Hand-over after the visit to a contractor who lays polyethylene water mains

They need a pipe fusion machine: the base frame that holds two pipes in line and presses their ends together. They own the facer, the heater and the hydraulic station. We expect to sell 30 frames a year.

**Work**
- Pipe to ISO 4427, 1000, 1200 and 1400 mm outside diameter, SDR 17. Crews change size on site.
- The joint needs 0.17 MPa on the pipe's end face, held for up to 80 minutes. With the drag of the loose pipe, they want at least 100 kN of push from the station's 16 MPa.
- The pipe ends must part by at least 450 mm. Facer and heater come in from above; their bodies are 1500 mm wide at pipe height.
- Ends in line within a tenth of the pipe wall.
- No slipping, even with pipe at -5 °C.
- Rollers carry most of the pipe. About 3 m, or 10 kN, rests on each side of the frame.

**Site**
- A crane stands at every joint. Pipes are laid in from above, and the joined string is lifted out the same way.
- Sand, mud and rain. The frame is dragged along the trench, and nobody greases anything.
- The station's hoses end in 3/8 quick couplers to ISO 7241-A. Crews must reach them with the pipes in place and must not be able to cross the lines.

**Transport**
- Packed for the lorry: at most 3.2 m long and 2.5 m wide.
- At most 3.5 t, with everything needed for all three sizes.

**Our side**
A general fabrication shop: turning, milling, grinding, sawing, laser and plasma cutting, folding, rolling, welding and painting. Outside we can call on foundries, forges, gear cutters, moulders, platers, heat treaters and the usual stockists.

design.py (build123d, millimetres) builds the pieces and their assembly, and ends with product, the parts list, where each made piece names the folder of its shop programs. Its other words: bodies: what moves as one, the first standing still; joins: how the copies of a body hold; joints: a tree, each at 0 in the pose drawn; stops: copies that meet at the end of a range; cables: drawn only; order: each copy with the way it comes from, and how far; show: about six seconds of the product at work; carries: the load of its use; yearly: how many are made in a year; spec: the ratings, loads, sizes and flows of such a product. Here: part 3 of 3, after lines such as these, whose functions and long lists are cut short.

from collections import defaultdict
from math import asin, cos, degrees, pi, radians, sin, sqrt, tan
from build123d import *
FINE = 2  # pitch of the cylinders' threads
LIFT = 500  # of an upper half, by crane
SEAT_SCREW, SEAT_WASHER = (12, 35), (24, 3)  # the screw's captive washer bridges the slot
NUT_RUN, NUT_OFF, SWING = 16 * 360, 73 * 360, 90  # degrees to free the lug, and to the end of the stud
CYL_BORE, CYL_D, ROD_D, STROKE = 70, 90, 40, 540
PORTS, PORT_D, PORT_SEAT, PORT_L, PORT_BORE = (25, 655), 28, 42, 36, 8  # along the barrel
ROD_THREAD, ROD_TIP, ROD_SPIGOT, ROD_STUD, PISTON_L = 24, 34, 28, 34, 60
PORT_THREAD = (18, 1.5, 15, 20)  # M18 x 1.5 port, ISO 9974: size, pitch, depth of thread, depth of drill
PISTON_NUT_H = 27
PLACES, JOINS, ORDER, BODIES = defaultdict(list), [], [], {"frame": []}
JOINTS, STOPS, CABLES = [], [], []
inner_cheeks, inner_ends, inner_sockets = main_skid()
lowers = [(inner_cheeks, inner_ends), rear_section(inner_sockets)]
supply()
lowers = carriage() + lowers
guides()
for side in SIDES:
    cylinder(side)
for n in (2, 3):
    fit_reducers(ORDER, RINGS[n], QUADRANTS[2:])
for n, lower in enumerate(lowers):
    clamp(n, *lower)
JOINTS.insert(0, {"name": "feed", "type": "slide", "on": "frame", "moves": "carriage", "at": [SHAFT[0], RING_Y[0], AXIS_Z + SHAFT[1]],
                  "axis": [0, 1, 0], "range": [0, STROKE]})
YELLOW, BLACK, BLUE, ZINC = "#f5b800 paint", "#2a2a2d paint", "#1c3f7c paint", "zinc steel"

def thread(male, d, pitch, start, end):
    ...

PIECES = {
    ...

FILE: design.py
    "Reducer screw": {"bought": "socket cap screw with captive washer ISO 10644 M12x35, class 8.8", "material": "steel", "finish": "blackened steel",
                      "threads": [thread(True, SEAT_SCREW[0], 1.75, 0, SEAT_WASHER[1] - SEAT_SCREW[1])]},
    "Joint washer": {"bought": "thick washer DIN 7349 M16, 17 x 40 x 6", "material": "steel", "finish": ZINC},

    "Piston nut": {"bought": "lock nut ISO 10512 M24x2", "material": "steel", "finish": "steel", "threads": [thread(False, ROD_THREAD, FINE, 0, PISTON_NUT_H)]},
    "R-clip": {"bought": "R-clip 4 x 100, for pins of 17 to 24", "material": "spring steel", "finish": ZINC, "flexible": True},
    "Hose clamp": {"bought": "twin clamp DIN 3015-3, 20 mm, two jaws and cover plate", "material": "PP", "finish": "black plastic", "grams": 90},
    **{name: {"bought": size, "material": "steel", "finish": ZINC, "threads": [thread(True, *PORT_THREAD[:2], 0, -12)]} for name, size in [
        ("Elbow", "90 degree swivel hose fitting M18x1.5, 3/8 hose, 330 bar"), ("Hose end", "straight hose fitting M18x1.5, 3/8 hose, 330 bar"),
        ("Coupler", "quick coupler plug ISO 7241-A 3/8, M18x1.5, 300 bar"), ("Coupler socket", "quick coupler socket ISO 7241-A 3/8, M18x1.5, 300 bar")]},
}
PIECES.update({"Fixed " + name.lower(): {**PIECES[name], "finish": YELLOW}
               for name in ("Bore band", "Band pad", "Grip bar", "Window tube", "Horn deck", "Horn fork", "Guide plate", "Tie socket")})

# Ratings: 16 MPa; 1400 SDR 17 pipe at 0.17 MPa, of which each pair of rings carries 3 m; 240 Nm on a nut pulls its bolt with 35 kN
BAR, FUSION_FORCE, PIPE_WEIGHT = 160, 58_000, 10_000
CLOSING_FORCE = round(2 * pi * (CYL_BORE / 2) ** 2 * BAR / 10, -3)

product = {
    "name": "Hydraulic butt fusion machine frame, 1000 to 1400 mm",
    "yearly": 30,
    "pieces": PIECES,
    "bodies": BODIES,
    "joins": JOINS,
    "joints": JOINTS,
    "stops": STOPS,
    "cables": CABLES,
    "order": ORDER,
    "carries": [{"on": ["Fixed bore band-1", "Fixed bore band-2"], "newtons": PIPE_WEIGHT}, {"on": ["Bore band-1", "Bore band-2"], "newtons": PIPE_WEIGHT}],
    "spec": {
        "size": [2230, 2800, 1900],
        "grams": 3_000_000,
        "mates": [["Coupler block-1", "M18x1.5"]],
        "work": [{"drive": "feed", "by": "fluid", "out": "feed", "travel": STROKE, "newtons": FUSION_FORCE, "rated": CLOSING_FORCE}],
        "loads": [{"in": "Barrel-1", "bar": BAR}, {"in": "Barrel-2", "bar": BAR}, {"joint": "feed", "newtons": CLOSING_FORCE},
                  {"on": "Fixed bore band-1", "newtons": FUSION_FORCE / 2, "way": [0, 1, 0]}],
        # Oil comes through couplers, manifold, hoses and elbows, and the station's valve holds it; listed from each port only
        "flows": [{"of": "oil", "bar": BAR, "in": list((boss * Pos(0, 0, PORT_L - PORT_THREAD[2] - 1)).position),
                   "out": list((boss * Pos(0, 0, CYL_BORE / 2 - PORT_SEAT - 3.5)).position), "bore": 6} for boss in PLACES["Port boss"]],
    },
    "show": [
        {"move": {"feed": STROKE}, "seconds": 1.8},
        {"move": {"feed": 0}, "seconds": 1.2},
        *[{"move": {joint["name"]: to for joint in JOINTS if joint["name"].startswith(kind)}, "seconds": 1}
          for kind, to in (("nut", NUT_RUN), ("swing", SWING), ("lift", LIFT))],
    ],
}
